**Twelve-colour dispensing machine for soft PVC and silicone**

**Who and why**
- For small moulding shops that make labels, key fobs and coasters. They fill open moulds by hand, colour by colour, and often have one machine and no service engineer.
- We expect to sell 120 a year.

**What it must do**
- Dispense twelve colours under program control, each with its own readable, adjustable pressure and at least 250 ml in store. One colour can be refilled while the others stay under pressure.
- Fill one mould of 270 x 300 mm in all twelve colours, or two such moulds side by side in at least six colours each.
- Take moulds 12 to 60 mm high and 15 kg in total, and 3 kg of dispensing equipment added later at the head.
- Move at 500 mm/s in both horizontal directions. Colours land within 0.2 mm of each other.
- Warm the empty mould table from 20 to 60 °C within 30 minutes.

**Where it works**
- Floor space while dispensing: 1,550 wide x 1,300 mm deep, moving parts included. Height: 1,750 mm.
- At most 350 kg. One person rolls it into place on a workshop floor and levels it.
- Supply: 220 V, 50 Hz, single phase, 1,750 W. Shop air: 4 to 6 bar through an 8 mm hose.
- Paste drips, and people lean on things: covers over moving parts stand a 300 N lean without touching them.

**Operation and safety**
- Loading and controls are at the front, with storage for 10 kg of tools and spare tips.
- An emergency stop is in reach from each front corner, with control heights to IEC 60204-1.
- Wearing parts can be changed with hand tools.

**Price**
- Ex works below 12,000 euros.

---

**One row of tips over a moving table**

The brief comes down to three loads: 15 kg of moulds that may all lie on one side, a dispensing head that may grow by 3 kg, and a 300 N lean on the covers. Force is small everywhere. Reach, hoses and the number of colours shape the machine.

A single tip would need flushing at every colour change, so each colour gets its own valve. Twelve separate lifts would let each tip drop alone, but they cost twelve more guides and cylinders. I put all valves on one bar with one lift and level the tips by sliding each valve in its holder. The price is that eleven idle tips pass just above the mould, so moulds must be flat on top.

Either the bridge or the table can travel front to back. A moving bridge would drag its beam and rail plate, about 30 kg of steel, and every paste hose. The table with its saddle is about 19 kg, so the table moves and the bridge stands still. Its sweep stays inside a cabinet 950 deep.

The outer tips are 450 apart. With 750 of sideways travel between switches, all twelve share 750 - 450 = 300 mm. The middle four share 630, and each outer four also cover the station on their side, which gives eight colours per station. Front to back, 440 of travel covers 355 of usable table and a purge tray behind it.

The barrels stand on a fixed rack, since twelve full ones would load the lift and couldn't be refilled comfortably. Their lids are 76 across the wings, so I space them at 80. The row is 11 x 80 + 76 = 956 wide, and that sets the 1,000 mm cabinet.

**Three axes, one drive train**

Belts are cheaper than ball screws, but they stretch, and 0.2 mm between colours is tight. The price aim settles how I pay for screws: all axes share a 400 W servo, disc coupling, 16 mm screw, milled bracket, end support and nut housing. Each milled design is then made 360 times a year. The lift would manage with a smaller motor, but a second design saves nothing.

The long X screw sets its own speed. With about 867 mm between bearings and a 13.5 mm root, 80% of its whirling speed is 15.1 x 13.5 / 867² x 10⁷ = 2,700 rpm, so I run it at 2,200. A 10 mm lead would give only 367 mm/s; 16 mm gives 587. Y is short and runs at 3,500 rpm on a 10 mm lead: 583 mm/s.

Rated thrust is 2π x 1.27 N m x 0.9 / lead: 449 N on X, 718 N on Y and 1,436 N on Z. At 5 m/s², X needs 20 kg x 5 = 100 N and Y 34 kg x 5 = 170 N. Z holds 10 kg, or 98 N, and has a spring-applied brake because its screw could run back. The coupling is good for 6 N m against the motor's 3.8 peak.

With all moulds on one station, 165 off centre, the near rail takes 150 x (165 + 75) / 150 = 240 N. Size 20 guides are rated in kilonewtons. Switches trip before polyurethane buffers at both ends of each axis.

**Keeping the bridge square**

One 12 mm steel bed carries the Y rails and both columns, so the bridge can't drift against the table. It sits on ten pads, faced together after the frame is welded. Columns and beam are rectangular tube with 4 mm walls. The beam is 200 high because its rails stand 150 apart; 200 N at mid-span bends it by about a micrometre. Cables and hoses run inside the columns.

The X motor reaches 623 from the centre, beyond the cabinet's side. Folding it back with a belt would save width but add a belt and pulleys. I cover it with a bowed cheek; the left cheek matches and takes the air inlet.

**Valves, air and heat**

Air under a 14 mm piston lifts a hardened needle off its seat, and a spring shuts it. At 5 bar the air gives 0.5 x 147 mm² = 73 N, at 4 bar 59 N, against 38 N of spring at full lift. Loss of air therefore shuts every colour. The body is aluminium, the seat stainless steel and the guides brass. The seals and the upper guide come out with hand tools; the lower guide is pressed into the screwed seat and is changed with it.

Each colour has a gauge on the console's lid, which slopes at 20 degrees, and a regulator on its upright front. A quick coupler on each barrel lid shuts its hose and vents that barrel alone. A relief valve at 5.5 bar protects the 6 bar barrels.

The aluminium table weighs 12.6 kg. Two 250 W mats need 12.6 x 900 x 40 / 500 = 910 s to warm it by 40 K, before losses. Phenolic covers insulate them below.

**Making and building it**

At 120 a year, press tools and castings don't pay. The frame is sawn and welded tube; most covers are laser-cut DC01, folded where they need it and powder coated, with clinch nuts where sheet is too thin to thread. Moving plates and drive blocks are milled from 6061. The valve's body, seat, guides and piston, 1,440 of each a year, are turned from bar; its needle is hardened and ground.

The frame comes first, then side fittings, console and drawer. Bed, Y axis, bridge, X and Z follow, then deck and table, electrics, housing, valves, barrels and hoses. Three cable chains serve the table and carriage. The electrical plate faces the rear, behind a panel with six screws; hatches in the sides reach switches and air parts.

**Against the brief**

- Colours and store: met, with twelve barrels of 330 ml, each with its own gauge, regulator and coupler.
- Moulds: met. Twelve colours share 300 x 355 with the middle fence removed; each of two stations gets eight.
- Mould height: met. Tips stop between 9.5 and 94.5 above the table.
- Mould load of 15 kg and 3 kg at the head: met by the thrusts and guide loads above. The lift's blocks stand 66 apart, so its overhang loads each pair with at most 98 x 227 / 66 = 340 N, also far below their rating.
- Speed: met, at 587 and 583 mm/s. The 0.2 mm between colours isn't shown: each valve holder's M4 screw has 0.25 of play either way in its hole, so every tip's offset must be measured and entered in the controller, and the result tested.
- Heating: about 15 minutes before losses; to be tested. The aluminium risers also lead heat into the saddle.
- Floor space: met without the guard, against 1,550 x 1,300 and 1,750 high. The machine is 1,300 wide, but the valve bar sweeps 1,396; depth is 1,180 with the knobs. Height is 1,583 over the hoses.
- Mass: estimated at 280 kg, perhaps 313 with everything fitted; to be weighed.
- Moving and levelling: four feet screw up to let it down on four casters. On an uneven floor two of these may carry everything, 313 / 2 = 157 kg each. The guard called for below could bring it to 350 / 2 = 175, too much for casters of 160 kg, so I use casters for 200 kg. The push that one person needs on their 50 mm wheels has to be worked out and tried.
- Power: 1,200 W of motors, 500 W of mats and about 50 W at 24 V reach 1,750 W without motor losses. The axes rarely work at full power together: at full speed the loads above take 100 x 0.587 + 170 x 0.583 + 98 x 0.25 = 182 W at the screws; to be tested.
- Air: the inlet takes the 8 mm hose. At 4 bar the valves have 59 - 38 = 21 N left for seal friction, so opening at that pressure is to be tested.
- Lean: two ribs under the drive's lid should limit its sag to 2.5 of the 5.5 mm available; to be tested. The bridge cover has 8.5 mm to the lift's plate behind it, but is held only at its ends, 970 apart. As a simple beam of about 1,800 mm⁴, lip included, it would bend 300 x 970³ / (48 x 210,000 x 1,800) = 15 mm: missed. A rib along its lower front edge must stiffen it; the rib's section has to be worked out, and the cover then tested.
- Storage: a drawer takes the tools. The slides' rating for 10 kg is to be confirmed.
- Front operation: missed in part. Loading, pressures and buttons are at the front, but the main switch, the pendant and the heater's controls are on the right side. A box on the cabinet's right side, flush with its front, must turn all three forward, at 600 or higher, together with the stop button that it would otherwise hide. Its size, its leads and its place beside the guard's door have to be worked out.
- Stops: met, one at each front corner, 607 above the floor.
- Control heights: missed by the heater's controls, which are 490 above the floor, below the standard's 600, until that box lifts them. The regulators' knobs are at 531; the standard covers electrical controls only, so the buyer must say whether 600 applies to these too. Console button rows 37.5 apart would put the lowest at 588, so I space them at 25, which puts it at 635 - 101 x sin 20° = 600. That leaves nothing to spare, so levelling may only raise the machine from the height drawn.
- Hand tools for wearing parts: met, by the screwed valve.
- Price: not costed, so 12,000 euros isn't shown; all parts, with the guard and the box, must be priced before release. The common drive train, single lift and folded covers serve it.

The main weakness is that table and head work without a guard, and the bar passes beyond the cabinet's sides. Stop buttons don't prevent a trapped hand, so this needs a risk assessment before sale. Side screens and a front door, interlocked through the safety relay, must enclose both. Each side has (1,550 - 1,396) / 2 = 77 mm for its screen; mass and price have to be worked out.

The model below still lacks the guard, the control box and the bridge cover's rib. I won't release it until all three are in.

design.py (build123d, millimetres) builds the pieces and their assembly, and ends with product, the parts list, where each made piece names the folder of its shop programs. Its other words: bodies: what moves as one, the first standing still; joins: how the copies of a body hold; joints: a tree, each at 0 in the pose drawn; stops: copies that meet at the end of a range; couples: gears, screws, belts and cables; springs: their two ends; cables: drawn only; order: each copy with the way it comes from, and how far; show: about six seconds of the product at work; beside: lies by the product; carries: the load of its use; yearly: how many are made in a year; spec: the ratings, loads, sizes and flows of such a product; drives: what moves each axis; tools: tool points with their payload; unit: two parts of one bought reducer or screw. Part 1 of 5:

FILE: design.py
"""Twelve-colour PVC dispensing machine: a table on Y under a bridge whose row of twelve needle valves moves on X and Z.

x runs to the right, y back from the cabinet's front, z up from the floor.
"""

import math
from collections import defaultdict, namedtuple
from functools import cache

from build123d import *


UP, DOWN, LEFT, RIGHT, FRONT, BACK = (0, 0, 1), (0, 0, -1), (-1, 0, 0), (1, 0, 0), (0, -1, 0), (0, 1, 0)
SIDES = (-1, 1)
CUT = Mode.SUBTRACT


def row(count, pitch):
    """Evenly spaced places about 0."""
    return [pitch * (k - (count - 1) / 2) for k in range(count)]


def both(*values):
    """Each value on either side of 0."""
    return sorted(side * value for value in values for side in SIDES)


def grid(xs, ys, zs):
    """All points with these coordinates; a single number stands for itself."""
    xs, ys, zs = (v if isinstance(v, (list, tuple)) else [v] for v in (xs, ys, zs))
    return [(x, y, z) for x in xs for y in ys for z in zs]


# ---------------------------------------------------------------- Stock and standard sizes
LIGHT, THIN, THICK = 1, 1.5, 2  # sheet steel; all bends have an inside radius of one thickness
PITCH = {3: 0.5, 4: 0.7, 5: 0.8, 6: 1, 8: 1.25, 12: 1.75, 16: 2}  # ISO 261 coarse threads
CLEARANCE = {3: 3.4, 4: 4.5, 5: 5.5, 6: 6.6, 8: 9}  # ISO 273 medium
LOOSE = {3: 4, 4: 5.5, 5: 6.6}  # holes in covers, which take up the scatter of bent and welded parts
CLINCH = {3: (4.2, 6.3, 1.5), 4: (5.4, 7.9, 2)}  # self-clinching nuts: shank, body, height
RIVET_NUT = (7, 11, 6)  # M5 with a flush head: body, length, thread
COUNTERBORE = {3: 6.5, 4: 8, 5: 10, 6: 11, 8: 15}  # DIN 974
BOLT_HEAD = 5.3  # ISO 4017 M8
LEAD_IN = 0.5
DOWEL_SLOT = (7, 6.02)  # takes the second dowel of a pair
TOOTHED = 0.6  # DIN 6798 washers, pressed flat
DRILL_ANGLE = 140
COLOURS = 12

# ---------------------------------------------------------------- Cabinet
HALF = 500
DEPTH = 950
SKIRT_Z, DECK_Z = 80, 635
DECK_UNDER = DECK_Z - THIN
LEDGE = 20  # flange under the deck
LEDGE_END = 735
DECK_EAR = (515, 100, 200)  # half width, straight length, end of the taper
DECK_SCREWS = grid(both(491), (12, 240, 580), DECK_Z) + grid((-260, 0, 260), 11, DECK_Z)
TUBE, TUBE_WALL, TUBE_R = 50, 2, 4  # frame
LEG_X = HALF - THIN - TUBE / 2
LEG_YS = (THIN + TUBE / 2, DEPTH - THIN - TUBE / 2)
TUBE_VENT = 4  # lets the air out of a rail in welding and in the oven
FOOT_PLATE = (60, 160, 16)
FRAME_Z = (SKIRT_Z + FOOT_PLATE[2], 588)
LOWER_Z, UPPER_Z = FRAME_Z[0] + TUBE / 2, FRAME_Z[1] - TUBE / 2
FLOOR_Z = FRAME_Z[0] + TUBE
BEARER_YS = (200, 765, LEG_YS[1])
FOOT_X, FOOT_Y = 468, 38
FOOT_PAD = (84, 8)
FOOT_NUT = (16, 24, 8)  # thin, so that the feet screw up 22 and clear the floor by 19 for rolling
CASTER_SETBACK, CASTER_STEM, CASTER_WASHER = 100, 15, (24, 13, 2.5)  # behind the foot
REAR_SCREW_ZS = (170, 340, 510)
HOSE_WINDOWS, HOSE_WINDOW = grid(both(217), 0, 525), (400, 20)  # into the console
HATCH_AT, HATCH, HATCH_LAP = (435, 375), (250, 250), 20  # in each side
HATCH_SCREWS = grid(0, both((HATCH[0] + HATCH_LAP) / 2), both((HATCH[1] + HATCH_LAP) / 2))
VENT = (60, 5)
FAN_AT, FAN, FAN_HOLES = (-180, 430), (120, 25), 105  # 120 mm fan
CONTROL_Z = 607  # IEC 60204-1 wants stop buttons and the main switch 600 or more above the floor
STOP_ATS, STOP_D = grid(both(HALF), 55, CONTROL_Z), 22  # at both front corners, their heads clear of the deck's ears
SWITCH_AT, GLAND_AT = (HALF, 115, CONTROL_Z), (HALF, HATCH_AT[0], 185)  # right side
SWITCH_KEY = (3.2, 12.9)  # IEC 60947-5-1 notch beside a 22 hole: width, reach
PEG_AT, HANK_AT, SOCKET_AT = (HALF, 160, 515), (HALF, 255, 420), (HALF, 255, 220)  # the pendant and its lead hang on the right side
THERMOSTAT_AT, THERMOSTAT, THERMOSTAT_HOLE = (HALF, 255, 490), (48, 80), 45  # IEC 61554 case and cut-out, right side
FILTER_AT = (-HALF, 200, 430)  # outside on the left, where it is read and drained
AIR_PASSES = [(-HALF, 690, 450), *grid(-HALF, (265, 135), FILTER_AT[2])]  # from the inlet, to the filter and from it
GROMMET_HOLE = 22
TRIM, TRIM_R = 1, 5  # what edging takes from each side of a window, and the radius that it leaves
TRIM_GAP = 1  # where the ends of a strip of edging meet, at the top

# ---------------------------------------------------------------- Drawer
DRAWER_Z = 408
DRAWER_FACE = (690, 80, 10)
DRAWER_BOX = (636, 550, 52)
DRAWER_TRAVEL = 400
HANDLE_PITCH, HANDLE_REACH, HANDLE_D = 64, 28, 8
SLIDE = (13, 550, 35)  # 35 mm ball slide
SLIDE_Y, SLIDE_HOLES = 8, (40, 260, 480)
HANGER_X = DRAWER_BOX[0] / 2 + SLIDE[0]
HANGER_Y, HANGER_LOW = (8, 510), 388
DIVIDER_AT = (-HANGER_X - THICK, HATCH_AT[0], 480)
AIR_UNIT_HOLES = grid(0, both(16), 28)

# ---------------------------------------------------------------- Console; its origin is the middle of the deck's front edge
SLOPE = 20
LID_HALF, LID_REACH, LID_LIP, LID_SEAM = 515, 195, 11, 1
LID_STRIP_YS, LID_STRIP_H, LID_SCREWS = (-175, -20), 22, grid(0, (-38, -160), -14)  # under the lid's overhang
CONSOLE_REACH, CONSOLE_DROP, CONSOLE_FLANGE = 180, 145, 20
CONSOLE_BAR_LOW = -34
BAR_SCREWS, TRAY_FLANGE_SCREWS = (grid(both(150, 425), 0, z) for z in (-20, 13 - CONSOLE_DROP))  # the bar's go into the cabinet, the tray's come out of it
REGULATOR_XS, REGULATOR_Z, REGULATOR_THREAD = row(COLOURS, 70), -104, 30
GAUGE_XS, GAUGE_DOWN, GAUGE_D, GAUGE_CASE = row(COLOURS, 72.5), 79, 50, 42
BUTTON_D = 16
BUTTON_ROWS = [26 + 25 * k for k in range(4)]  # the lowest is 600 above the floor
BUTTONS = grid(GAUGE_XS, -BUTTON_ROWS[0], 0) + grid(both(460, 486), [-down for down in BUTTON_ROWS], 0)
STRIP_AT, STRIP, STRIP_HOLES = (270, -25, -CONSOLE_DROP + THICK), (440, 24, 14), both(150)
AIR_RAIL_AT, AIR_RAIL, AIR_RAIL_HOLES = (210, -52, STRIP_AT[2]), (130, 20, 22), both(54)  # each feeds six regulators
CONSOLE = Pos(0, 0, DECK_Z)
LID = Rot(SLOPE, 0, 0)

# ---------------------------------------------------------------- Bed and bridge
PAD, PAD_STOCK = (44, 15), 18
BED_T = 12
BED_Z = FRAME_Z[1] + PAD[1] + BED_T
BED_STEM, BED_YS = 122, (120, 740, 945)
BED_SCREWS = grid(both(108), BEARER_YS, 0) + grid(both(295), BEARER_YS[1], 0) + grid(both(420), BEARER_YS[2], 0)
MOTOR_WINDOWS, MOTOR_WINDOW = grid(both(68), 858, 0), (60, 80)
BED_WINDOWS, BED_WINDOW = grid(both(235), 850, 0), (190, 100)
BED_EARTH = (118, 850, -BED_T)
DECK_JACKS = grid(both(150), BEARER_YS[2], 0)  # two bolts with lock nuts carry the deck's rear ends and the pedestal
COLUMN, BEAM, BOX_WALL, BOX_R = (150, 100), (100, 200), 4, 8
WALL_X = HALF - THICK
COLUMN_X, BRIDGE_Y, BEAM_Z = WALL_X - COLUMN[0] / 2, 825, 1020
SHOE, SHOE_SHIFT = (160, 164, 12), -5
SHOE_SCREWS = grid(both(55), both(68), SHOE[2])
SHOE_DOWEL_Y, SHOE_DOWEL, SHOE_SLOT = 68, 8, (14, 8.02)  # the right shoe meets its dowel with a hole, the left one, turned round, with a slot along x
BED_DOWELS = grid(both(COLUMN_X + SHOE_SHIFT), BRIDGE_Y - SHOE_DOWEL_Y, 0)
COLUMN_Z = (BED_Z + SHOE[2], BEAM_Z - BEAM[1] / 2)
BEAM_TOP = BEAM_Z + BEAM[1] / 2
DUCT_X, DUCT = 403, (90, 70)  # cable way up each column
HOSE_SLOT_Y, HOSE_SLOT = 857, (DUCT[0], 16)  # the barrels' hoses leave the beam here, behind their guard
WALL_SCREW_YS, WALL_SCREW_ZS = both(25), (690, 860)
X_BASE, X_BASE_WINDOWS, X_BASE_WINDOW = (990, 200, 12), grid(row(3, 260), 0, 0), (220, 100)

# ---------------------------------------------------------------- Drive train, the same on all axes
# Axis coordinates: x along the screw toward the motor, from the bracket's inner face;
# z up from the seats of rails, bracket and end support, which are milled to one level in one set-up.
SCREW_D, SCREW_Z = 16, 32
DECK_GAP = 54  # from the seats to the underside of the moving plate
BRACKET = (84, 64, 64)
BRACKET_LOW, BRACKET_FLOOR, BRACKET_WALLS = 52, 12, (22, 12)
BRACKET_SCREWS, BRACKET_DOWELS = grid((32, 58), both(23), BRACKET_FLOOR), grid(45, both(23), BRACKET_FLOOR)
FIXED_BEARING, FREE_BEARING = (12, 28, 8), (10, 26, 8)  # 7001 and 6000
BEARING_SHOULDER, COUPLING_WAY = 24, 36
NIP = 0.2  # the outer rings stand this proud of the bracket, so that the cover clamps them
COVER = (4, 56, 40)
COVER_SCREWS = grid(0, both(21), [SCREW_Z + z for z in both(12)])
SPIGOT, SHAFT_D, SHAFT_L, MOTOR_SIDE, MOTOR_FLANGE = 50, 14, 30, 60, 7  # 60 mm servo flange
MOTOR_HOLES = both(70 / 2 * math.cos(math.radians(45)))
MOTOR_L, BRAKE_MOTOR_L = 112, 146
COUPLING, COUPLING_X, COUPLING_HUB = (30, 35), 34, 13
COUPLING_SCREWS = grid(-3, 10.5, (COUPLING_HUB / 2, COUPLING[1] - COUPLING_HUB / 2))
SUPPORT, SUPPORT_SEAT, SUPPORT_GRIP = (20, 60, 52), 10, 22
SUPPORT_SCREWS = grid(-SUPPORT[0] / 2, both(22), SUPPORT[2])
NUT_D, NUT_FLANGE = 28, (48, 10, 40)  # DIN 69051 form B flange of the SFU and SFS 16 ball nuts
NUT_HOLES = [(19 * math.cos(math.radians(a)), 19 * math.sin(math.radians(a))) for a in (-45, 0, 45, 135, 180, 225)]
HOUSING = (40, 56, 42)
HOUSING_SCREWS = grid(both(12), both(21), 0)
BUFFER = (28, 18, 10)
SEAT_DEPTH, SEAT_PLAY, SEAT_R, SEAT_RUN_OUT, RAIL_PITCH = 1.5, 0.05, 6.5, 7, 60
RISE = DECK_GAP - SEAT_DEPTH  # from the face of the base
MOVER_T, MOVER_GRIP = 15, 8.5
SPACER_W, SPACER_GRIP = 44, 10
SENSOR, SENSOR_HOLES = (28, 17, 17), both(9)
STOP_PIN_Y = 13  # beside the lower end of each Z rail
Guide = namedtuple("Guide", "width height m grip hole block steel holes tapped screw gauge spread")
GUIDE_20 = Guide(20, 17.5, 5, 9, 6, (77.5, 44, 30), 50.5, (36, 32), 6, 35, 75, 40)  # HGR20 rail, HGH20CA block
GUIDE_15 = Guide(15, 15, 4, 9.7, 4.5, (61.4, 34, 28), 39.4, (26, 26), 5, 40, 58, 33)  # HGR15 rail, HGH15CA block
Stage = namedtuple("Stage", "name range overrun lead nut guide rail sensor_y base mover")
STAGES = X_STAGE, Y_STAGE, Z_STAGE = (  # ranges from buffer to buffer; a switch trips its overrun before each
    Stage("X", (-343, 423), 8, 16, 61, GUIDE_20, 940, 42.5, "frame", "carriage"),
    Stage("Y", (-8, 448), 8, 10, 57, GUIDE_20, 640, 42.5, "frame", "table"),
    Stage("Z", (-45, 45), 2.5, 5, 50, GUIDE_15, 230, 85.5, "carriage", "head"),
)
NEAREST = COVER[0] + BUFFER[2] + NUT_FLANGE[1] + HOUSING[0] / 2  # of the mover's middle to the bracket


def travel(stage):
    return stage.range[1] - stage.range[0]


def middle(stage):
    """Of the rails and of the mover's travel."""
    return -NEAREST - travel(stage) / 2


def mover_x(stage):
    return -NEAREST - stage.range[1]


def support_x(stage):
    return -(COVER[0] + 2 * BUFFER[2] + stage.nut + travel(stage))


def rail_holes(stage):
    return row((stage.rail - 30) // RAIL_PITCH + 1, RAIL_PITCH)


def block_holes(guide):
    """Of the two blocks on one rail."""
    return [(block + x, y) for block in both(guide.spread) for x in both(guide.holes[0] / 2) for y in both(guide.holes[1] / 2)]


def mover_holes(guide):
    return [(x, rail + y) for rail in both(guide.gauge) for x, y in block_holes(guide)]


def spacer_screws(guide, z):
    return grid(both(guide.spread), both(guide.gauge), z)


def stop_pins(stage):
    """Keep the blocks of the upright axis on their rails until its plate is on."""
    return grid(middle(stage) - stage.rail / 2 - 3, both(stage.guide.gauge + STOP_PIN_Y), SEAT_DEPTH)


def spacer_height(guide):
    return DECK_GAP - guide.block[2]


def block_grip(guide):
    """What a mover keeps under the head of a block's screw, whose tip stops 0.5 short of the thread's end."""
    return guide.screw - spacer_height(guide) - guide.tapped + 0.5


def sensor_spots(stage):
    """Home and limit: each sees the steel body of a block, 2 away, shortly before the buffer is met."""
    reach = travel(stage) / 2 + stage.guide.spread + stage.guide.steel / 2 - stage.overrun
    return [(middle(stage) + side * reach, side * stage.sensor_y, SEAT_DEPTH) for side in SIDES]


HEAD_X, SADDLE_Y, SLIDE_Z = -40, 250, 1032  # where the three movers stand
X_FACE = BRIDGE_Y - BEAM[0] / 2 - X_BASE[2]
Z_FACE = X_FACE - RISE - MOVER_T
AXIS = {
    "X": Plane((HEAD_X - mover_x(X_STAGE), X_FACE + SEAT_DEPTH, BEAM_Z), x_dir=RIGHT, z_dir=FRONT).location,
    "Y": Plane((0, SADDLE_Y - mover_x(Y_STAGE), BED_Z - SEAT_DEPTH), x_dir=BACK, z_dir=UP).location,
    "Z": Plane((HEAD_X, Z_FACE + SEAT_DEPTH, SLIDE_Z - mover_x(Z_STAGE)), x_dir=UP, z_dir=FRONT).location,
}

# ---------------------------------------------------------------- Table; its origin is the middle of its upper front edge
TABLE_Y, TABLE_Z = 15, 724
TABLE, TABLE_R = (640, 385, 19), 8
TABLE_UNDER = TABLE_Z - TABLE[2]
TABLE_GRID, TABLE_TAPS = 25, 12  # M5 clamping holes, blind so that no paste drips through
FIELD_XS, FIELD_YS = both(*(30 + TABLE_GRID * k for k in range(12))), [22.5 + TABLE_GRID * k for k in range(14)]
EDGE_HOLES = grid(both(90), 0, -TABLE[2] / 2)
RISER_X, RISER_W, RISER_HOLES = 143, 16, both(50)
SADDLE = (160, 2 * RISER_X + RISER_W)
RISER_H = TABLE_UNDER - BED_Z - RISE - MOVER_T
TABLE_SCREWS = grid(both(RISER_X), [SADDLE_Y - TABLE_Y + y for y in RISER_HOLES], 0)
TABLE_DOWELS, TABLE_DOWEL_DEPTH = grid(both(RISER_X), SADDLE_Y - TABLE_Y, -TABLE[2]), 10  # through the risers into the saddle
TABLE_GRIP, TABLE_CHAIN_GRIP = 11, 13.5
FENCE_T, FENCE_SINK, FENCE_TAPS = 5, 9, 13
REAR_FENCE, REAR_FENCE_HOLES = (612, 15), (-280, -100, 100, 280)
MID_FENCE, MID_FENCE_HOLES = (20, TABLE[1] - REAR_FENCE[1]), (-160, 0, 160)
TRAY, TRAY_T, TRAY_LIP, TRAY_SCREWS = (590, 84, 24), THIN, 16, both(237)
MAT, MAT_LEADS, MAT_AT = (74, 320, 2), (30, 6), (201, 185)  # heating mats and the patch where their leads end
MAT_COVER, MAT_COVER_GRIP, MAT_COVER_HOLES = (96, 340, 10), 6, grid(both(42.5), both(150), 0)
MAT_PATCH_X = (MAT[0] - MAT_LEADS[0]) / 2  # at the mat's outer edge
MAT_POCKETS, MAT_POCKET_R = ((0, (MAT[0] + 1, MAT[1] + 1), MAT[2]), (MAT_PATCH_X, (MAT_LEADS[0] + 1, MAT_LEADS[0] + 1), MAT_LEADS[1] + 0.5)), 5.5  # x, size, depth
LEAD_GROOVE = (12, 3.3)  # grips the mat's leads
TABLE_EARTH = (-FIELD_XS[-1] + TABLE_GRID / 2, FIELD_YS[8] + TABLE_GRID / 2, -TABLE[2])
PEDESTAL_HALF, PEDESTAL_YS, PEDESTAL_TOP = 131, (18, 947), 700
KERB_TOP, PEDESTAL_SKIRT, PEDESTAL_TAB, PEDESTAL_SCREW = 665, 12, 25, (16, 654)
PEDESTAL_SCREW_YS = (PEDESTAL_YS[0] + PEDESTAL_SCREW[0], PEDESTAL_YS[1] - PEDESTAL_SCREW[0])
PEDESTAL_LEDGE, PEDESTAL_LID_SCREWS = 16, grid(both(90), 10, 0)
LID_RIB, LID_RIB_WALL, LID_RIB_R, LID_RIB_XS, LID_RIB_SETBACK = (30, 10), 1.5, 3, both(60), 20

# Cable chains: link height, width, radius of the loop, length of the upper and the lower run, link pitch
Chain = namedtuple("Chain", "height width radius upper lower pitch")
TABLE_CHAIN, TABLE_CHAIN_AT = Chain(15, 16, 27.5, 75, 460, 16), (267.5, 80)
BEAM_CHAIN, BEAM_CHAIN_END = Chain(21, 50, 55, 175, 480, 25), 70  # its moving end lies so far right of the head
BEAM_CHAIN_AT, BEAM_CHAIN_TOP = (HEAD_X + BEAM_CHAIN_END - BEAM_CHAIN.upper, 815), BEAM_TOP + 2 * BEAM_CHAIN.radius + BEAM_CHAIN.height
CHAIN_EAR, CHAIN_EAR_SETBACK, CHAIN_EAR_TS = 4.5, 5, (3, 8)  # the ears are thin at the fixed and thick at the moving end
DECK_PASS_Y = 580

# ---------------------------------------------------------------- Carriage and head
CARRIAGE_HALF, CARRIAGE_LOW = 100, 903
SHELF_Z = SLIDE_Z - mover_x(Z_STAGE) + BRACKET[0]
SHELF_HALF, SHELF_YS, SHELF_T = 105, (612, 766), 2.5
SHELF_ARM_XS, SHELF_ARM_YS = (40, 75), (772, 851)  # rises and reaches back over the chain
SHELF_SCREW_XS = both(50, 88)
PILOT_YS = (619, 623.5)  # the two rows of pilot hoses
MANIFOLD, MANIFOLD_Y, MANIFOLD_HOLES = (206, 44, 46), 742, grid(both(22), both(16), 0)
MANIFOLD_OUTLETS, MANIFOLD_OUTLET_Z = both(*(42 + 10.5 * k for k in range(COLOURS // 2))), 24
SLIDE_HALF, SLIDE_TOP = 80, 64  # Z plate
ARM_HALF, ARM_T, ARM_TOP = 53, 15, 835  # fully raised it leaves 25 under the bridge cover, the finger gap of ISO 13854
HEEL, HEEL_GRIP = (20, 48), 8  # the arm's upright behind the Z plate
HEEL_SCREWS, HEEL_DOWELS = grid((-40, 0, 40), 0, 38) + grid(both(40), 0, 12), grid(both(20), 0, 12)
BAR_SCREW_XS, BAR_DOWEL_XS = (-40, 0, 40), both(30)
MOUNT_T, MOUNT_TOP = 15, 906
BAR, BAR_Y, BAR_Z = (630, 15, 30), 495, 871
BAR_GROOVE, TONGUE = (12, 2), (11.9, 1.5)
BAR_HOLES = both(20, 60, *range(90, 301, 15))
VALVE_XS, VALVE_Y, VALVE_Z = both(20, 60, 135, 165, 195, 225), 470, 812
HOLDER_W, HOLDER_H = 28, 20
ARM_Y = BAR_Y + BAR[1]
ARM_REACH = Z_FACE - RISE - ARM_Y  # to the back of the Z plate

# ---------------------------------------------------------------- Needle valve; its origin is the lower face of the body
VALVE_D, VALVE_L, VALVE_FLAT = 20, 102, 9
PASTE_PORT_Z, AIR_PORT_Z = 15, 78.5
WEEP_Z, WEEP_D, VENT_D = 38, 2, 2.5
NOZZLE_THREAD, CAP_THREAD, FINE = 12, 16, 1  # M12 x 1 and M16 x 1
THREAD_L, TAP_L = 7, 8.5
LIP_SEAL, LIP_GRIP = (3, 7, 4), 0.3
BACK_UP, SEAL_PLAY = 1, 0.5  # a PTFE ring behind each seal closes the gap round the needle
SEAL_POCKET = LIP_SEAL[2] + BACK_UP + SEAL_PLAY
PASTE_SEAL_Z, AIR_SEAL_Z = 24, 59  # the lower ends of their pockets
CAGE, CAGE_WAIST, CAGE_HOLE = (10.8, 6, PASTE_SEAL_Z - THREAD_L - 0.1), (8, 8), 3
FACE_RING, FACE_RING_SEAT = (12, 1.5), (15.6, 1.2)
NEEDLE_BORE, NEEDLE_D, NEEDLE_HEAD_D, NEEDLE_TOP, LIFT = 3, 2.97, 3.03, 104, 1
NEEDLE_LEAD, PISTON_LEAD = 1.5, 0.3  # a taper under the needle's head and a chamfer in the piston start their press fit
LOWER_GUIDE, GUIDE_FLAT, PRESS = (8, 6), 2.4, 0.04
UPPER_GUIDE, GUIDE_PILOT, GUIDE_SLOT = (10, 10.5), (9, 4), (2, 1.5)  # M10 x 1, with a pilot
GUIDE_Z = AIR_SEAL_Z + SEAL_POCKET
CYLINDER_D, CYLINDER_Z, CYLINDER_LEAD = 14, 82, 1.5
PISTON, PISTON_Z, PISTON_RING, PISTON_GROOVE = (13.9, 7), 83, (11, 1.5), (11.5, 2)
SPRING_D, SPRING_WIRE, SPRING_COILS, SPRING_FREE, SPRING_L = 9, 1.2, 6, 23, 18
CAP_D, CAP_H, CAP_BORE = 18, 14, 10
NOZZLE_HEX, NOZZLE_NECK = (17, 7), (10, 16)  # M10 x 1 for the tip's nut
LUER, LUER_BORE = (4.45, 4, 7.5), 2  # ISO 80369-7 male cone, 6%
SEAT_BORE, SEAT_D, SEAT_APEX, SEAT_ANGLE, ORIFICE = 6.5, 6, -13, 90, 1.2
NEEDLE_END = SEAT_APEX + NEEDLE_D / 2 / math.sin(math.radians(SEAT_ANGLE / 2))  # centre of its round end
TIP_Z = -36
ELBOW_REACH, ELBOW_RISE = 10, 16
GASKETS = {5: (7.8, 5.05, 0.5), 10: (13, 10.05, 1)}  # under each fitting with a parallel thread: outside, bore, thickness

# ---------------------------------------------------------------- Bridge housing, cheeks and rack
FACE_Y = 605
POST_W, REAR_FLANGE = 30, 25
CHEEK_Z, CHEEK_END, CHEEK_BOW = (SKIRT_Z, 1492), 46, 150  # widths at the ends and in the middle
CHEEK_HALF, CHEEK_MID = (CHEEK_Z[1] - CHEEK_Z[0]) / 2, sum(CHEEK_Z) / 2
CHEEK_R = (CHEEK_HALF**2 + (CHEEK_BOW - CHEEK_END) ** 2) / (2 * (CHEEK_BOW - CHEEK_END))
CHEEK_FLANGE, CHEEK_SCREW_Y, CHEEK_SCREW_ZS = 30, 18, (-586, 0, 586)
CHEEK_INSIDE = DEPTH - FACE_Y - 2 * THICK
CHEEK_TAB, CHEEK_TAB_SCREWS = (125, 110), grid(0, 140, both(45))  # their heads stand on the wall, behind the post
INLET_AT, INLET_THREAD = (-545, FACE_Y, 700), 14
WALL_WAY = ((766, 1115), (152, 310))  # the ends of the X drive and its chain are reached here with a cheek off
GUARD_Y, GUARD_TOP, GUARD_EDGE = 846, 1384, -355
COVER_Z, COVER_LIP = 905, 16
SLOT_Z, SLOT = 1141, (820, 12)
POST_X = 485
COVER_SCREW_ZS, MIRROR_SCREW_ZS = (915, 1160), (940, 1117)
MIRROR_HALF, MIRROR_ZS, MIRROR_T = 494, (931, 1126), 1
TUNNEL_SCREW_ZS, HOOD_SCREW_ZS, RACK_SCREW_ZS = (670, 870), (950, 1190, 1420), (1225, 1320, 1420)
WALL_BACK, HOOD_LIP = DEPTH - THIN - FACE_Y, 20
RACK_Y, RACK_Z, RACK_TOP = 390, 1196, 1452
RACK_DEPTH, RACK_H = FACE_Y - RACK_Y, RACK_TOP - RACK_Z  # the rack's origin is the middle of its lower front edge
RACK_LIP, RACK_SHELF_Z, RACK_SHELF = 14, 115, 100
RACK_WINDOW, RACK_WINDOW_Z, RACK_WINDOW_R = (974, 72), 160, 20
RACK_STUDS = grid(both(57), 0, 121)
BAFFLE_Y, BAFFLE_Z = 130, 67
BARREL_XS, BARREL_Y = row(COLOURS, 80), 60
BARREL_D, BARREL_L, BARREL_CONE, BARREL_COLLAR, BARREL_NECK = 54, 175, 20, (70, 6), (50, 18)
LID_D, LID_H, LID_WINGS = 57, 36, 76
PORT_THREAD = (10, 1)  # M10 x 1 ports of the barrel and its lid
COCK_L, COCK_REACH = 48, 17
BUSH_HOLE = 14
PASTE_HOLE_Y, AIR_HOLE_Y, AIR_HOLE_Z, ARCH_TOP = 22, 170, 196, 1580
LAMP, LAMP_Y, LAMP_HOLES = (954, 26, 40), 188, both(485)
LAMP_LANE, *HOSE_LANES = [-DUCT_X + x for x in row(COLOURS + 1, 6.6)]  # the lamp's lead and the air hoses, side by side
RACK_PASS, RACK_PASS_SIZE = (-DUCT_X, RACK_DEPTH, AIR_HOLE_Z), (DUCT[0] + 2, 12)
RACK = Pos(0, RACK_Y, RACK_Z)

# ---------------------------------------------------------------- Electrical plate, facing the rear
PANEL_SIZE, PANEL_Z = (690, 370), 340
PANEL_POST = (30, 6)
PANEL_SCREWS = grid(both(330), both(165), 0)
PANEL = Plane((0, BEARER_YS[1] + PANEL_POST[1] / 2 + THICK, PANEL_Z), x_dir=LEFT, z_dir=BACK).location
DRIVE, DRIVE_ATS, DRIVE_HOLES = (45, 136, 130), {"X": (-290, 55), "Y": (-235, 55), "Z": (-180, 55)}, [(-15, -75), (15, 75)]
CONTROLLER, CONTROLLER_AT, CONTROLLER_HOLES = (180, 110, 35), (-20, 70), [(-98, -40), (98, -40), (-98, 40), (98, 40)]
SUPPLY, SUPPLY_AT, SUPPLY_HOLES = (159, 97, 30), (220, -100), [(-87, -30), (87, 30)]
MAINS_FILTER, MAINS_FILTER_AT, MAINS_FILTER_HOLES = (50, 76, 40), (80, -105), [(0, -46), (0, 46)]
DIN_RAIL, DIN_RAIL_AT, DIN_RAIL_HOLES = (340, 35, 7.5), (-145, -110), [(-160, 0), (160, 0)]  # EN 60715 top hat
DIN_UNITS = {  # place on the rail, width, height
    "Breaker": (-275, 36, 70), "Contactor": (-220, 45, 80), "Earth terminal": (-187, 16, 45),
    "Safety relay": (-165, 22.5, 90), "Heater fuse": (-125, 18, 60), "Terminal block": (-40, 70, 45)}
EARTH_AT = (-305, -50)
BOARD, BOARD_AT, BOARD_HOLES, STANDOFF = (120, 80, 1.6), (205, 75), grid(both(55), both(35), 0), (4.2, 10)
BOARD_PLUGS = {"supply": (-49, -14), "in": (5, -30), "out": (5, 30)}
WIRING_LEVEL = 118


# ================================================================ Features
def facing(point, way):
    """The place of a screw or drill that bears at point and goes in along way."""
    return Plane(point, z_dir=-Vector(way)).location


def across(point, way):
    """A plane at point that looks along way, with y upright, or along the machine's y if it lies flat."""
    return Plane(point, x_dir=BACK if way[0] else RIGHT, z_dir=way)


def block(xs, ys, zs, mode=Mode.ADD):
    with Locations((min(xs), min(ys), min(zs))):
        Box(*(abs(b - a) for a, b in (xs, ys, zs)), align=Align.MIN, mode=mode)


def pads(points, way, size, depth, r=0, mode=Mode.ADD):
    """Rectangles about the points, extruded along way."""
    with BuildSketch(*(across(point, way) for point in points)) as outline:
        RectangleRounded(*size, r) if r else Rectangle(*size)
    extrude(outline.sketch, depth, dir=way, mode=mode)


def windows(points, way, size, depth, r):
    pads(points, way, size, depth, r, CUT)


def trimmed(points, way, size, t=THIN):
    """Windows in sheet that are this large inside their edging."""
    windows(points, way, [side + 2 * TRIM for side in size], t, TRIM_R + TRIM)


def rods(points, way, d, length, mode=Mode.ADD):
    with Locations(*(across(point, way) for point in points)):
        Cylinder(d / 2, length, align=(Align.CENTER, Align.CENTER, Align.MIN), mode=mode)


def hexagon(flats, z0, z1):
    with BuildSketch(Plane.XY.offset(z0)) as outline:
        RegularPolygon(flats / 2, 6, major_radius=False)
    extrude(outline.sketch, z1 - z0)


def turn(profile, mode=Mode.ADD, plane=Plane.XZ):
    """Revolves (diameter, height) corners about the plane's y axis."""
    with BuildSketch(plane) as half:
        Polygon(*((d / 2, z) for d, z in profile), align=None)
    revolve(half.sketch, Axis(plane.origin, plane.y_dir), mode=mode)


def drill(points, way, *steps, tip=False, lead=0, sink=0):
    """Holes from the points along way; steps are (diameter, depth) from the mouth inward."""
    profile, top = [(0, 0)], 0
    for d, depth in steps:
        profile += [(d / 2, top), (d / 2, depth)]
        top = depth
    profile.append((0, top + tip * d / 2 / math.tan(math.radians(DRILL_ANGLE / 2))))
    if cone := lead or sink and (sink - steps[0][0]) / 2:
        profile[1:2] = [(steps[0][0] / 2 + cone, 0), (steps[0][0] / 2, cone)]
    tool = Solid.revolve(Face(Wire.make_polygon([(r, 0, -depth) for r, depth in profile])), 360, Axis.Z)
    with Locations(*(facing(point, way) for point in points)):
        add(tool, mode=CUT)


def clear(points, way, m, depth, grip=None):
    """Clearance holes, counterbored down to the grip if one is given."""
    drill(points, way, *([(COUNTERBORE[m], depth - grip)] if grip else []), (CLEARANCE[m], depth))


def loose(points, way, m, depth):
    drill(points, way, (LOOSE[m], depth))


def tap(points, way, m, depth):
    drill(points, way, (m, depth))


def tap_blind(points, way, m, depth):
    drill(points, way, (m, depth), (m - PITCH[m], depth + 3 * PITCH[m]), tip=True)


def slot_plane(points, way):
    """At the second of two dowels, with x along the line between them."""
    return Plane(points[1], x_dir=Vector(points[1]) - Vector(points[0]), z_dir=way)


def hole_and_slot(points, way, depth):
    """For two dowels that stand in another piece: the hole locates, and the slot takes up the scatter of their distance."""
    drill(points[:1], way, (6, depth), lead=LEAD_IN)
    with BuildSketch(slot_plane(points, way)) as slot:
        SlotOverall(*DOWEL_SLOT)
    extrude(slot.sketch, depth, dir=way, mode=CUT)


def fold(plane, corners, t, span):
    """Sheet bent along the corners, with the metal on their left, over a span along the plane's normal."""
    points = [Vector(*corner) for corner in corners]
    lefts = [(b - a).normalized().rotate(Axis.Z, 90) for a, b in zip(points, points[1:])]
    pairs = list(zip([lefts[0], *lefts], [*lefts, lefts[-1]]))
    behind = [p + (a + b) * (t / (1 + a.dot(b))) for p, (a, b) in zip(points, pairs)]
    with BuildSketch(plane.offset(min(span))) as section:
        Polygon(*behind[::-1], *points, align=None)
        for p, q, (a, b) in list(zip(points, behind, pairs))[1:-1]:
            for corner, r in zip((p, q), (2 * t, t) if a.cross(b).Z > 0 else (t, 2 * t)):
                fillet(section.vertices().sort_by_distance(corner)[0], r)
    extrude(section.sketch, abs(span[1] - span[0]), dir=plane.z_dir)


def mirrored(corners, side):
    """The corners of a fold for the right (1) or the left (-1) side."""
    return [(side * a, b) for a, b in corners][::side]


SIDE_VIEW, PLAN = Plane.YZ, Plane.XY  # folds along x and along z
FRONT_VIEW = Plane.XZ  # folds along -y
AXIAL = Plane((0, 0, 0), x_dir=BACK, z_dir=DOWN)  # for turning about x


def box_tube(size, wall, r, length):
    with BuildSketch() as section:
        RectangleRounded(*size, r)
        RectangleRounded(size[0] - 2 * wall, size[1] - 2 * wall, r - wall, mode=CUT)
    extrude(section.sketch, length)


def moved(place, points):
    return [tuple((place * Pos(*point)).position) for point in points]


def shifted(points, x=0, y=0, z=0):
    return [(point[0] + x, point[1] + y, (point[2] if len(point) > 2 else 0) + z) for point in points]


def seat_outlines(stage):
    """Middle, length and width of the seats of the rails, the end support, and the bracket with its motor."""
    guide, drive = stage.guide, BRACKET[0] + MOTOR_L * (stage is Y_STAGE)
    seats = [((middle(stage), y), stage.rail, guide.width + SEAT_PLAY) for y in both(guide.gauge)]
    seats += [((support_x(stage) - SUPPORT[0] / 2, 0), SUPPORT[0], SUPPORT[1] + SEAT_PLAY), ((drive / 2, 0), drive, BRACKET[1] + 2)]
    return [(centre, length + 2 * SEAT_RUN_OUT, width) for centre, length, width in seats]


def stage_seats(stage, place, t):
    """Seats and holes of a stage whose axis coordinates lie at place, in a base t thick whose face is z = 0."""
    with BuildSketch(Plane(place)) as seats:
        for centre, length, width in seat_outlines(stage):
            with Locations(centre):
                RectangleRounded(length, width, SEAT_R)
    extrude(seats.sketch, SEAT_DEPTH, dir=UP, mode=CUT)
    tap(moved(place, grid([middle(stage) + x for x in rail_holes(stage)], both(stage.guide.gauge), 0)), DOWN, stage.guide.m, t)
    tap(moved(place, [(x, y, 0) for x, y, _ in BRACKET_SCREWS + shifted(SUPPORT_SCREWS, support_x(stage))]), DOWN, 6, t)
    tap(moved(place, [(x + hole, y, z) for x, y, z in sensor_spots(stage) for hole in SENSOR_HOLES]), DOWN, 3, t)
    drill(stage_dowels(place), DOWN, (6, t), lead=LEAD_IN)


def stage_dowels(place):
    return moved(place, [(x, y, 0) for x, y, _ in BRACKET_DOWELS])


def mover_screws(guide, z=0):
    """Holes for the blocks, the spacers and the nut housing in a plate that lies on z."""
    clear(shifted(mover_holes(guide), z=z + MOVER_T), DOWN, guide.m, MOVER_T, block_grip(guide))
    clear(shifted(HOUSING_SCREWS, z=z + MOVER_T), DOWN, 5, MOVER_T, MOVER_GRIP)
    tap(spacer_screws(guide, z), UP, 5, MOVER_T)


def chain_ears(chain, run):
    return grid(run - CHAIN_EAR_SETBACK, both(chain.width / 2 + CHAIN_EAR), 0)


TABLE_CHAINS = [Pos(x, TABLE_CHAIN_AT[1], DECK_Z) * Rot(0, 0, 90) for x in both(TABLE_CHAIN_AT[0])]
CARRIAGE_CHAIN = Pos(*BEAM_CHAIN_AT, BEAM_TOP)


def unit_holes():
    units = [(DRIVE_HOLES, at) for at in DRIVE_ATS.values()] + [(CONTROLLER_HOLES, CONTROLLER_AT), (SUPPLY_HOLES, SUPPLY_AT), (MAINS_FILTER_HOLES, MAINS_FILTER_AT)]
    return [hole for holes, at in (*units, (DIN_RAIL_HOLES, DIN_RAIL_AT)) for hole in shifted(holes, *at)]


def hatch_screws(x):
    return shifted(HATCH_SCREWS, x, *HATCH_AT)


def lid_screws(x):
    return moved(LID, shifted(LID_SCREWS, x))


# ================================================================ Nuts and earth studs in the sheets
Nuts = namedtuple("Nuts", "m points way t")  # the points lie on the face that the screw meets first


def ledge_nuts(side):
    return Nuts(3, shifted([hole for hole in DECK_SCREWS if side * hole[0] > HALF - LEDGE], -side * HALF, 0, -THIN), DOWN, THIN)


def wall_nuts(side):
    x = side * (POST_X - HALF)
    return [Nuts(4, grid(x, 0, COVER_SCREW_ZS + MIRROR_SCREW_ZS), BACK, THICK), Nuts(4, grid(x, WALL_BACK, TUNNEL_SCREW_ZS + HOOD_SCREW_ZS), FRONT, THICK)]


SHEET_NUTS = {
    "Left hanger": [Nuts(4, shifted(AIR_UNIT_HOLES, -THICK, DIVIDER_AT[1], DIVIDER_AT[2] + TUBE - FRAME_Z[1]), RIGHT, THICK)],
    "Front panel": [Nuts(3, shifted([hole for hole in DECK_SCREWS if abs(hole[0]) < HALF - LEDGE], z=-THIN), DOWN, THIN),
                    Nuts(4, shifted(BAR_SCREWS, z=DECK_Z), BACK, THIN)],
    "Left panel": [ledge_nuts(-1), Nuts(3, hatch_screws(0), RIGHT, THIN), Nuts(4, shifted(AIR_UNIT_HOLES, 0, *FILTER_AT[1:]), RIGHT, THIN)],
    "Right panel": [ledge_nuts(1), Nuts(3, hatch_screws(0), LEFT, THIN)],
    "Deck": [*(Nuts(3, grid(side * (PEDESTAL_HALF - THIN), PEDESTAL_SCREW_YS, PEDESTAL_SCREW[1] - DECK_Z), (-side, 0, 0), THIN) for side in SIDES),
             Nuts(3, [(x, y, 0) for place in TABLE_CHAINS for x, y, _ in moved(place, chain_ears(TABLE_CHAIN, TABLE_CHAIN.lower))], DOWN, THIN)],
    "Pedestal end": [Nuts(3, shifted(PEDESTAL_LID_SCREWS, z=PEDESTAL_TOP - THIN - DECK_Z), DOWN, THIN)],
    "Console end": [Nuts(4, lid_screws(0), RIGHT, THICK)],
    "Console tray": [Nuts(4, TRAY_FLANGE_SCREWS, FRONT, THICK)],
    "Electrical plate": [Nuts(4, unit_holes(), DOWN, THICK)],
    "Shelf": [Nuts(4, shifted(MANIFOLD_HOLES, 0, MANIFOLD_Y, SHELF_T), DOWN, SHELF_T)],
    "Left wall": wall_nuts(-1),
    "Right wall": wall_nuts(1),
    **dict.fromkeys(("Cheek plate", "Cheek inlet plate"), [Nuts(4, grid(0, CHEEK_SCREW_Y, CHEEK_SCREW_ZS), RIGHT, THICK)]),
    "Cheek tab": [Nuts(4, CHEEK_TAB_SCREWS, RIGHT, THICK)],
    "Bridge cover": [Nuts(3, [(0, -THIN, MIRROR_SCREW_ZS[1])], BACK, THIN)],
    "Rack tray": [Nuts(4, grid(LAMP_HOLES, LAMP_Y, 0), UP, THICK), Nuts(4, grid(both(POST_X), RACK_DEPTH, [z - RACK_Z for z in RACK_SCREW_ZS]), FRONT, THICK)],
}
STUD_D, STUD_L = 4, 12
EARTH_STUDS = {  # the flush head of each, and the way it points
    "Right panel": ((0, 860, 300), LEFT), "Deck": ((PEDESTAL_HALF - THIN, 875, 15), LEFT), "Rear panel": ((187, THIN, 300), FRONT)}


def nut_holes(piece):
    for m, points, way, t in SHEET_NUTS.get(piece, ()):
        drill(points, way, (CLINCH[m][0], t))
    if piece in EARTH_STUDS:
        point, way = EARTH_STUDS[piece]
        drill([point], way, (STUD_D, THIN))


# ================================================================ Frame
def make_leg(rear=False):
    with BuildPart() as leg:
        box_tube((TUBE, TUBE), TUBE_WALL, TUBE_R, FRAME_Z[1] - FRAME_Z[0])
        if rear:
            drill(rear_leg_holes(), FRONT, (RIVET_NUT[0], TUBE_WALL))
    return leg.part


def rear_leg_holes():
    return grid(0, TUBE / 2, [z - FRAME_Z[0] for z in REAR_SCREW_ZS])


def make_front_leg():
    return make_leg()


def make_rear_leg():
    return make_leg(rear=True)


CROSS_RAIL_L, SIDE_RAIL_L = 2 * LEG_X - TUBE, LEG_YS[1] - LEG_YS[0] - TUBE
CROSS_RAIL_VENT, SIDE_RAIL_VENT = (TUBE / 2, 0, CROSS_RAIL_L / 2), (0, TUBE / 2, SIDE_RAIL_L / 2)  # underneath


def make_cross_rail():
    with BuildPart() as rail:
        box_tube((TUBE, TUBE), TUBE_WALL, TUBE_R, CROSS_RAIL_L)
        drill([CROSS_RAIL_VENT], LEFT, (TUBE_VENT, TUBE_WALL))
    return rail.part


def make_side_rail():
    with BuildPart() as rail:
        box_tube((TUBE, TUBE), TUBE_WALL, TUBE_R, SIDE_RAIL_L)
        drill([SIDE_RAIL_VENT], FRONT, (TUBE_VENT, TUBE_WALL))
    return rail.part


def make_foot_plate():
    with BuildPart() as plate:
        pads([(0, CASTER_SETBACK / 2, 0)], UP, FOOT_PLATE[:2], FOOT_PLATE[2], 5)
        tap([(0, 0, 0)], UP, 16, FOOT_PLATE[2])
        tap([(0, CASTER_SETBACK, 0)], UP, 12, FOOT_PLATE[2])
    return plate.part


def make_bed_pad():
    """All ten are faced to one plane, with the welded frame clamped on the router's table, so that the bed isn't drawn out of flat."""
    with BuildPart() as pad:
        pads([(0, 0, 0)], UP, (PAD[0], PAD[0] - 10), PAD[1], 4)
        tap([(0, 0, 0)], UP, 8, PAD[1])
    return pad.part


def make_panel_post():
    with BuildPart() as post:
        pads([(0, 0, 0)], UP, PANEL_POST, FRAME_Z[1] - TUBE - FLOOR_Z - LIGHT)
        tap(grid(0, PANEL_POST[1] / 2, [PANEL_Z - FLOOR_Z - LIGHT + y for _, y, _ in PANEL_SCREWS[:2]]), FRONT, 6, PANEL_POST[1])
    return post.part


def make_floor():
    with BuildPart() as floor:
        lap = TUBE / 2
        pads([(0, 0, 0)], UP, (2 * LEG_X, LEG_YS[1] - LEG_YS[0]), LIGHT)
        windows(grid(both(LEG_X), both((LEG_YS[1] - LEG_YS[0]) / 2), 0), UP, (2 * lap + 16, 2 * lap + 16), LIGHT, 4)
    return floor.part


def make_hanger(side):
    """Carries a drawer slide under the frame; the left one also the air divider. Origin: its inner face, at the top."""
    with BuildPart() as hanger:
        top = FRAME_Z[1] - TUBE
        fold(FRONT_VIEW, mirrored([(THICK, HANGER_LOW - top), (THICK, 0), (-23, 0)], side), THICK, [-y for y in HANGER_Y])
        way = (side, 0, 0)
        clear(grid(0, [SLIDE_Y + y for y in SLIDE_HOLES], DRAWER_Z - top), way, 4, THICK)
        if side < 0:
            nut_holes("Left hanger")
    return hanger.part


def make_left_hanger():
    return make_hanger(-1)


def make_right_hanger():
    return make_hanger(1)


# ================================================================ Cabinet skin
def make_front_panel():
    with BuildPart() as panel:
        bend = DECK_UNDER - 2 * THIN
        block(both(HALF - THIN), (0, THIN), (SKIRT_Z, bend))
        fold(SIDE_VIEW, [(LEDGE, DECK_UNDER), (0, DECK_UNDER), (0, bend - 1)], THIN, both(HALF - LEDGE - 2))
        windows([(0, 0, DRAWER_Z)], BACK, (2 * HANGER_X + 4, DRAWER_BOX[2] + 8), THIN, 3)
        trimmed(HOSE_WINDOWS, BACK, HOSE_WINDOW)
        loose(shifted(TRAY_FLANGE_SCREWS, z=DECK_Z), BACK, 4, THIN)
        nut_holes("Front panel")
    return panel.part


def make_side_panel(side):
    """Origin: its outer face, at the front, on the floor."""
    with BuildPart() as panel:
        bend, inward = DECK_UNDER - 2 * THIN, (-side, 0, 0)
        here = lambda points: shifted(points, -side * HALF)
        block((0, -side * THIN), (0, DEPTH), (SKIRT_Z, bend))
        fold(FRONT_VIEW, mirrored([(0, bend - 1), (0, DECK_UNDER), (-LEDGE, DECK_UNDER)], side), THIN, (0, -LEDGE_END))
        nut_holes("Left panel" if side < 0 else "Right panel")
        loose([(0, FACE_Y + CHEEK_SCREW_Y, CHEEK_MID + CHEEK_SCREW_ZS[0])], inward, 4, THIN)
        windows([(0, *HATCH_AT)], inward, HATCH, THIN, 10)
        drill(here([STOP_ATS[side > 0]]), inward, (STOP_D + 0.5, THIN))
        if side < 0:
            drill(here(AIR_PASSES), inward, (GROMMET_HOLE, THIN))
        else:
            drill(here([SWITCH_AT]), inward, (STOP_D + 0.5, THIN))
            windows(shifted(here([SWITCH_AT]), z=-SWITCH_KEY[1] / 2), inward, SWITCH_KEY, THIN, 0)
            drill(here([GLAND_AT]), inward, (20.5, THIN))
            drill(here([SOCKET_AT]), inward, (BUTTON_D + 0.5, THIN))
            clear(here([PEG_AT, HANK_AT]), inward, 4, THIN)
            windows(here([THERMOSTAT_AT]), inward, (THERMOSTAT_HOLE, THERMOSTAT_HOLE), THIN, 0)
    return panel.part


def make_left_panel():
    return make_side_panel(-1)


def make_right_panel():
    return make_side_panel(1)


def make_hatch():
    """Gives access to the air divider on the left, and to the gland, switches and socket on the right"""
    with BuildPart() as hatch:
        pads([(0, 0, 0)], LEFT, [size + 2 * HATCH_LAP for size in HATCH], THIN, 10)
        windows(grid(0, row(3, 80), [z - 60 for z in row(5, 16)]), LEFT, VENT, THIN, 2)
        loose(HATCH_SCREWS, LEFT, 3, THIN)
    return hatch.part


def make_rear_panel():
    """Over the electrics: air comes in at the bottom and leaves by the fan"""
    with BuildPart() as panel:
        block(both(HALF - THICK), (0, THIN), (SKIRT_Z, DECK_UNDER))
        windows(grid(row(8, 80), 0, [220 + z for z in row(5, 16)]), BACK, VENT, THIN, 2)
        with BuildSketch(across((FAN_AT[0], 0, FAN_AT[1]), BACK)):
            for z in row(11, 10):
                with Locations((0, z)):
                    RectangleRounded(2 * round(math.sqrt((FAN[0] / 2 - 3) ** 2 - z * z)), VENT[1], 2)
        extrude(amount=THIN, mode=CUT)
        clear(shifted(grid(both(FAN_HOLES / 2), 0, both(FAN_HOLES / 2)), FAN_AT[0], 0, FAN_AT[1]), BACK, 4, THIN)
        loose(grid(both(LEG_X), 0, REAR_SCREW_ZS), BACK, 5, THIN)
        nut_holes("Rear panel")
    return panel.part

def make_deck():
    """Origin: the middle of its upper front edge. The edges of the slot stand up as the pedestal's walls."""
    with BuildPart() as deck:
        ear, straight, taper = DECK_EAR
        inner, column = COLUMN_X - COLUMN[0] / 2 - 2, BRIDGE_Y - COLUMN[1] / 2 - 2
        front, back = PEDESTAL_YS[0] + THIN, PEDESTAL_YS[1] - THIN
        half = [(ear, 0), (ear, straight), (HALF, taper), (HALF, column), (inner, column), (inner, DEPTH),
                (PEDESTAL_HALF, DEPTH), (PEDESTAL_HALF, front + 2), (PEDESTAL_HALF + 2, front + 2), (PEDESTAL_HALF + 2, front)]
        with BuildSketch():
            Polygon(*half, *mirrored(half, -1), align=None)
        extrude(amount=THIN, dir=DOWN)
        kerb = PEDESTAL_HALF - 2 * THIN
        for side in SIDES:
            fold(FRONT_VIEW, mirrored([(kerb, KERB_TOP - DECK_Z), (kerb, -THIN), (PEDESTAL_HALF + 1, -THIN)], side), THIN, (-front - 2, 2 - back))
        loose(shifted(DECK_SCREWS, z=-DECK_Z), DOWN, 3, THIN)
        nut_holes("Deck")
        drill(grid(both(TABLE_CHAIN_AT[0]), DECK_PASS_Y, 0), DOWN, (GROMMET_HOLE, THIN))
    return deck.part


def make_pedestal_end():
    with BuildPart() as end:
        skirt = PEDESTAL_TOP - PEDESTAL_SKIRT - DECK_Z
        fold(PLAN, [(-PEDESTAL_HALF, PEDESTAL_TAB), (-PEDESTAL_HALF, 0), (PEDESTAL_HALF, 0), (PEDESTAL_HALF, PEDESTAL_TAB)], THIN, (2, skirt - 0.5))
        top = PEDESTAL_TOP - THIN - DECK_Z
        block(both(PEDESTAL_HALF - 2 * THIN), (0, THIN), (0, skirt))
        fold(SIDE_VIEW, [(PEDESTAL_LEDGE, top), (0, top), (0, skirt)], THIN, both(PEDESTAL_HALF - 2 * THIN))
        nut_holes("Pedestal end")
        loose([(-PEDESTAL_HALF, PEDESTAL_SCREW[0], PEDESTAL_SCREW[1] - DECK_Z)], RIGHT, 3, 2 * PEDESTAL_HALF)
    return end.part


def pedestal_lid_screws():
    return PEDESTAL_LID_SCREWS + [(x, PEDESTAL_YS[1] - PEDESTAL_YS[0] - y, 0) for x, y, _ in PEDESTAL_LID_SCREWS]


def make_pedestal_lid():
    """Keeps drips off the Y drive."""
    with BuildPart() as lid:
        corners = [(PEDESTAL_HALF, -PEDESTAL_SKIRT), (PEDESTAL_HALF, 0), (-PEDESTAL_HALF, 0), (-PEDESTAL_HALF, -PEDESTAL_SKIRT)]
        fold(FRONT_VIEW, corners, THIN, (0, PEDESTAL_YS[0] - PEDESTAL_YS[1]))
        loose(pedestal_lid_screws(), DOWN, 3, THIN)
    return lid.part


def make_lid_rib():
    """Two under the pedestal's lid, which then gives 2.5 of its 5.5 over the saddle to a lean of 300 N"""
    with BuildPart() as rib:
        box_tube(LID_RIB, LID_RIB_WALL, LID_RIB_R, PEDESTAL_YS[1] - PEDESTAL_YS[0] - 2 * LID_RIB_SETBACK)
    return rib.part


def make_drawer_face():
    with BuildPart() as face:
        pads([(0, 0, 0)], FRONT, DRAWER_FACE[:2], THICK, DRAWER_FACE[2])
        clear(grid(both(HANDLE_PITCH / 2), 0, 0), FRONT, 4, THICK)
    return face.part


def make_drawer_box():
    """Behind the face"""
    with BuildPart() as box:
        half, length, up = DRAWER_BOX[0] / 2, DRAWER_BOX[1], DRAWER_BOX[2] / 2
        fold(FRONT_VIEW, [(-half, up), (-half, -up), (half, -up), (half, up)], THIN, (0, 2 * THIN - length))
        fold(SIDE_VIEW, [(length - 10, -up), (length, -up), (length, up)], THIN, both(half - 2 * THIN - 1))
        clear(grid(-half, [SLIDE_Y + y + 30 for y in SLIDE_HOLES], 0), RIGHT, 4, 2 * half)
    return box.part


# ================================================================ Console
def under_lid(y):
    return y * math.tan(math.radians(SLOPE)) - THICK / math.cos(math.radians(SLOPE))


def make_console_lid():
    with BuildPart() as lid:
        seam, fall = (y * math.tan(math.radians(SLOPE)) for y in (LID_SEAM, LID_REACH))
        fold(SIDE_VIEW, [(-LID_SEAM, -seam), (-LID_REACH, -fall), (-LID_REACH, -fall - LID_LIP)], THICK, both(LID_HALF))
        inward = -Plane(LID).z_dir
        drill(moved(LID, grid(GAUGE_XS, -GAUGE_DOWN, 0)), inward, (GAUGE_CASE + 0.5, THICK + 1))
        drill(moved(LID, BUTTONS), inward, (BUTTON_D + 0.2, THICK + 1))
    return lid.part


def make_lid_strip():
    """Welded under each end of the lid, which lifts off with its gauges and buttons"""
    with BuildPart() as strip:
        block((0, THICK), LID_STRIP_YS, (-THICK, -THICK - LID_STRIP_H))
        loose(LID_SCREWS, RIGHT, 4, THICK)
    return strip.part


def make_console_bar():
    """Joins the ends at the top, holds the console to the cabinet and carries the lid's rear edge"""
    with BuildPart() as bar:
        block(both(WALL_X), (-THICK, 0), (CONSOLE_BAR_LOW, under_lid(-THICK)))
        loose(BAR_SCREWS, FRONT, 4, THICK)
    return bar.part


def make_console_tray():
    with BuildPart() as tray:
        corners = [(-CONSOLE_REACH, under_lid(-CONSOLE_REACH)), (-CONSOLE_REACH, -CONSOLE_DROP), (0, -CONSOLE_DROP), (0, CONSOLE_FLANGE - CONSOLE_DROP)]
        fold(SIDE_VIEW, corners, THICK, both(WALL_X))
        drill(grid(REGULATOR_XS, -CONSOLE_REACH, REGULATOR_Z), BACK, (REGULATOR_THREAD + 0.5, THICK))
        nut_holes("Console tray")
        for (x, y, _), holes in ((STRIP_AT, STRIP_HOLES), (AIR_RAIL_AT, AIR_RAIL_HOLES)):
            clear(grid(both(*(x + hole for hole in holes)), y, -CONSOLE_DROP), UP, 4, THICK)
    return tray.part


def make_console_end():
    with BuildPart() as end:
        with BuildSketch(SIDE_VIEW):
            Polygon((-CONSOLE_REACH, -CONSOLE_DROP), (0, -CONSOLE_DROP), (0, under_lid(0)), (-CONSOLE_REACH, under_lid(-CONSOLE_REACH)), align=None)
        extrude(amount=THICK, dir=RIGHT)
        nut_holes("Console end")
    return end.part


def make_electrical_plate():
    with BuildPart() as plate:
        pads([(0, 0, 0)], DOWN, PANEL_SIZE, THICK, 5)
        clear(PANEL_SCREWS, DOWN, 6, THICK)
        nut_holes("Electrical plate")
        clear([(*EARTH_AT, 0)], DOWN, 5, THICK)
        drill(shifted(BOARD_HOLES, *BOARD_AT), DOWN, (STANDOFF[0], THICK))
    return plate.part


def make_valve_board():
    """Twelve transistor outputs for the solenoids"""
    with BuildPart() as board:
        pads([(0, 0, 0)], UP, BOARD[:2], BOARD[2])
        drill(BOARD_HOLES, UP, (3.2, BOARD[2]))
    return board.part


def make_pendant_peg():
    with BuildPart() as peg:
        turn(PEG_PROFILE)
        tap_blind([(0, 0, 0)], UP, 4, PEG_TAP)
    return peg.part


PEG_PROFILE, PEG_TAP = [(0, 0), (16, 0), (16, 3), (8, 3), (8, 23), (16, 23), (16, 25.5), (15, 26), (0, 26)], 9

# ================================================================ Bed and bridge
BED_STAGE = Pos(0, 0, -BED_Z) * AXIS["Y"]
X_BASE_STAGE = Pos(AXIS["X"].position.X, 0, -SEAT_DEPTH)
SHOES = [Pos(side * (COLUMN_X + SHOE_SHIFT), BRIDGE_Y, 0) * Rot(0, 0, 90 - 90 * side) for side in SIDES]


def on_bed(points):
    return [(x, y, 0) for shoe in SHOES for x, y, _ in moved(shoe, points)]


def make_bed():
    """One plate for the Y rails and both columns, so that X stays square to Y. Its face is z = 0."""
    with BuildPart() as bed:
        front, waist, back = BED_YS
        half = [(BED_STEM, front), (BED_STEM, waist), (WALL_X, waist), (WALL_X, back)]
        with BuildSketch() as outline:
            Polygon(*half, *mirrored(half, -1), align=None)
            fillet(outline.vertices(), 8)
        extrude(amount=BED_T, dir=DOWN)
        windows(MOTOR_WINDOWS, DOWN, MOTOR_WINDOW, BED_T, 6)
        windows(grid(both(DUCT_X), BRIDGE_Y, 0), DOWN, DUCT, BED_T, 6)
        windows(BED_WINDOWS, DOWN, BED_WINDOW, BED_T, 15)
        stage_seats(Y_STAGE, BED_STAGE, BED_T)
        tap([BED_EARTH], UP, 4, BED_T)
        clear(BED_SCREWS, DOWN, 8, BED_T)
        tap(on_bed(SHOE_SCREWS), DOWN, 8, BED_T)
        tap(DECK_JACKS, DOWN, 8, BED_T)
        drill(BED_DOWELS, DOWN, (SHOE_DOWEL, BED_T), lead=LEAD_IN)
    return bed.part


def make_column_shoe():
    with BuildPart() as shoe:
        pads([(0, 0, 0)], UP, SHOE[:2], SHOE[2], 5)
        windows([(DUCT_X - COLUMN_X - SHOE_SHIFT, 0, 0)], UP, DUCT, SHOE[2], 6)
        clear(SHOE_SCREWS, DOWN, 8, SHOE[2])
        drill([(0, -SHOE_DOWEL_Y, 0)], UP, (SHOE_DOWEL, SHOE[2]), lead=LEAD_IN)
        with BuildSketch():
            with Locations((0, SHOE_DOWEL_Y)):
                SlotOverall(*SHOE_SLOT)
        extrude(amount=SHOE[2], mode=CUT)
    return shoe.part


def make_column():
    with BuildPart() as column:
        box_tube(COLUMN, BOX_WALL, BOX_R, COLUMN_Z[1] - COLUMN_Z[0])
        tap(grid(COLUMN[0] / 2, WALL_SCREW_YS, [z - COLUMN_Z[0] for z in WALL_SCREW_ZS]), LEFT, 4, BOX_WALL)
    return column.part
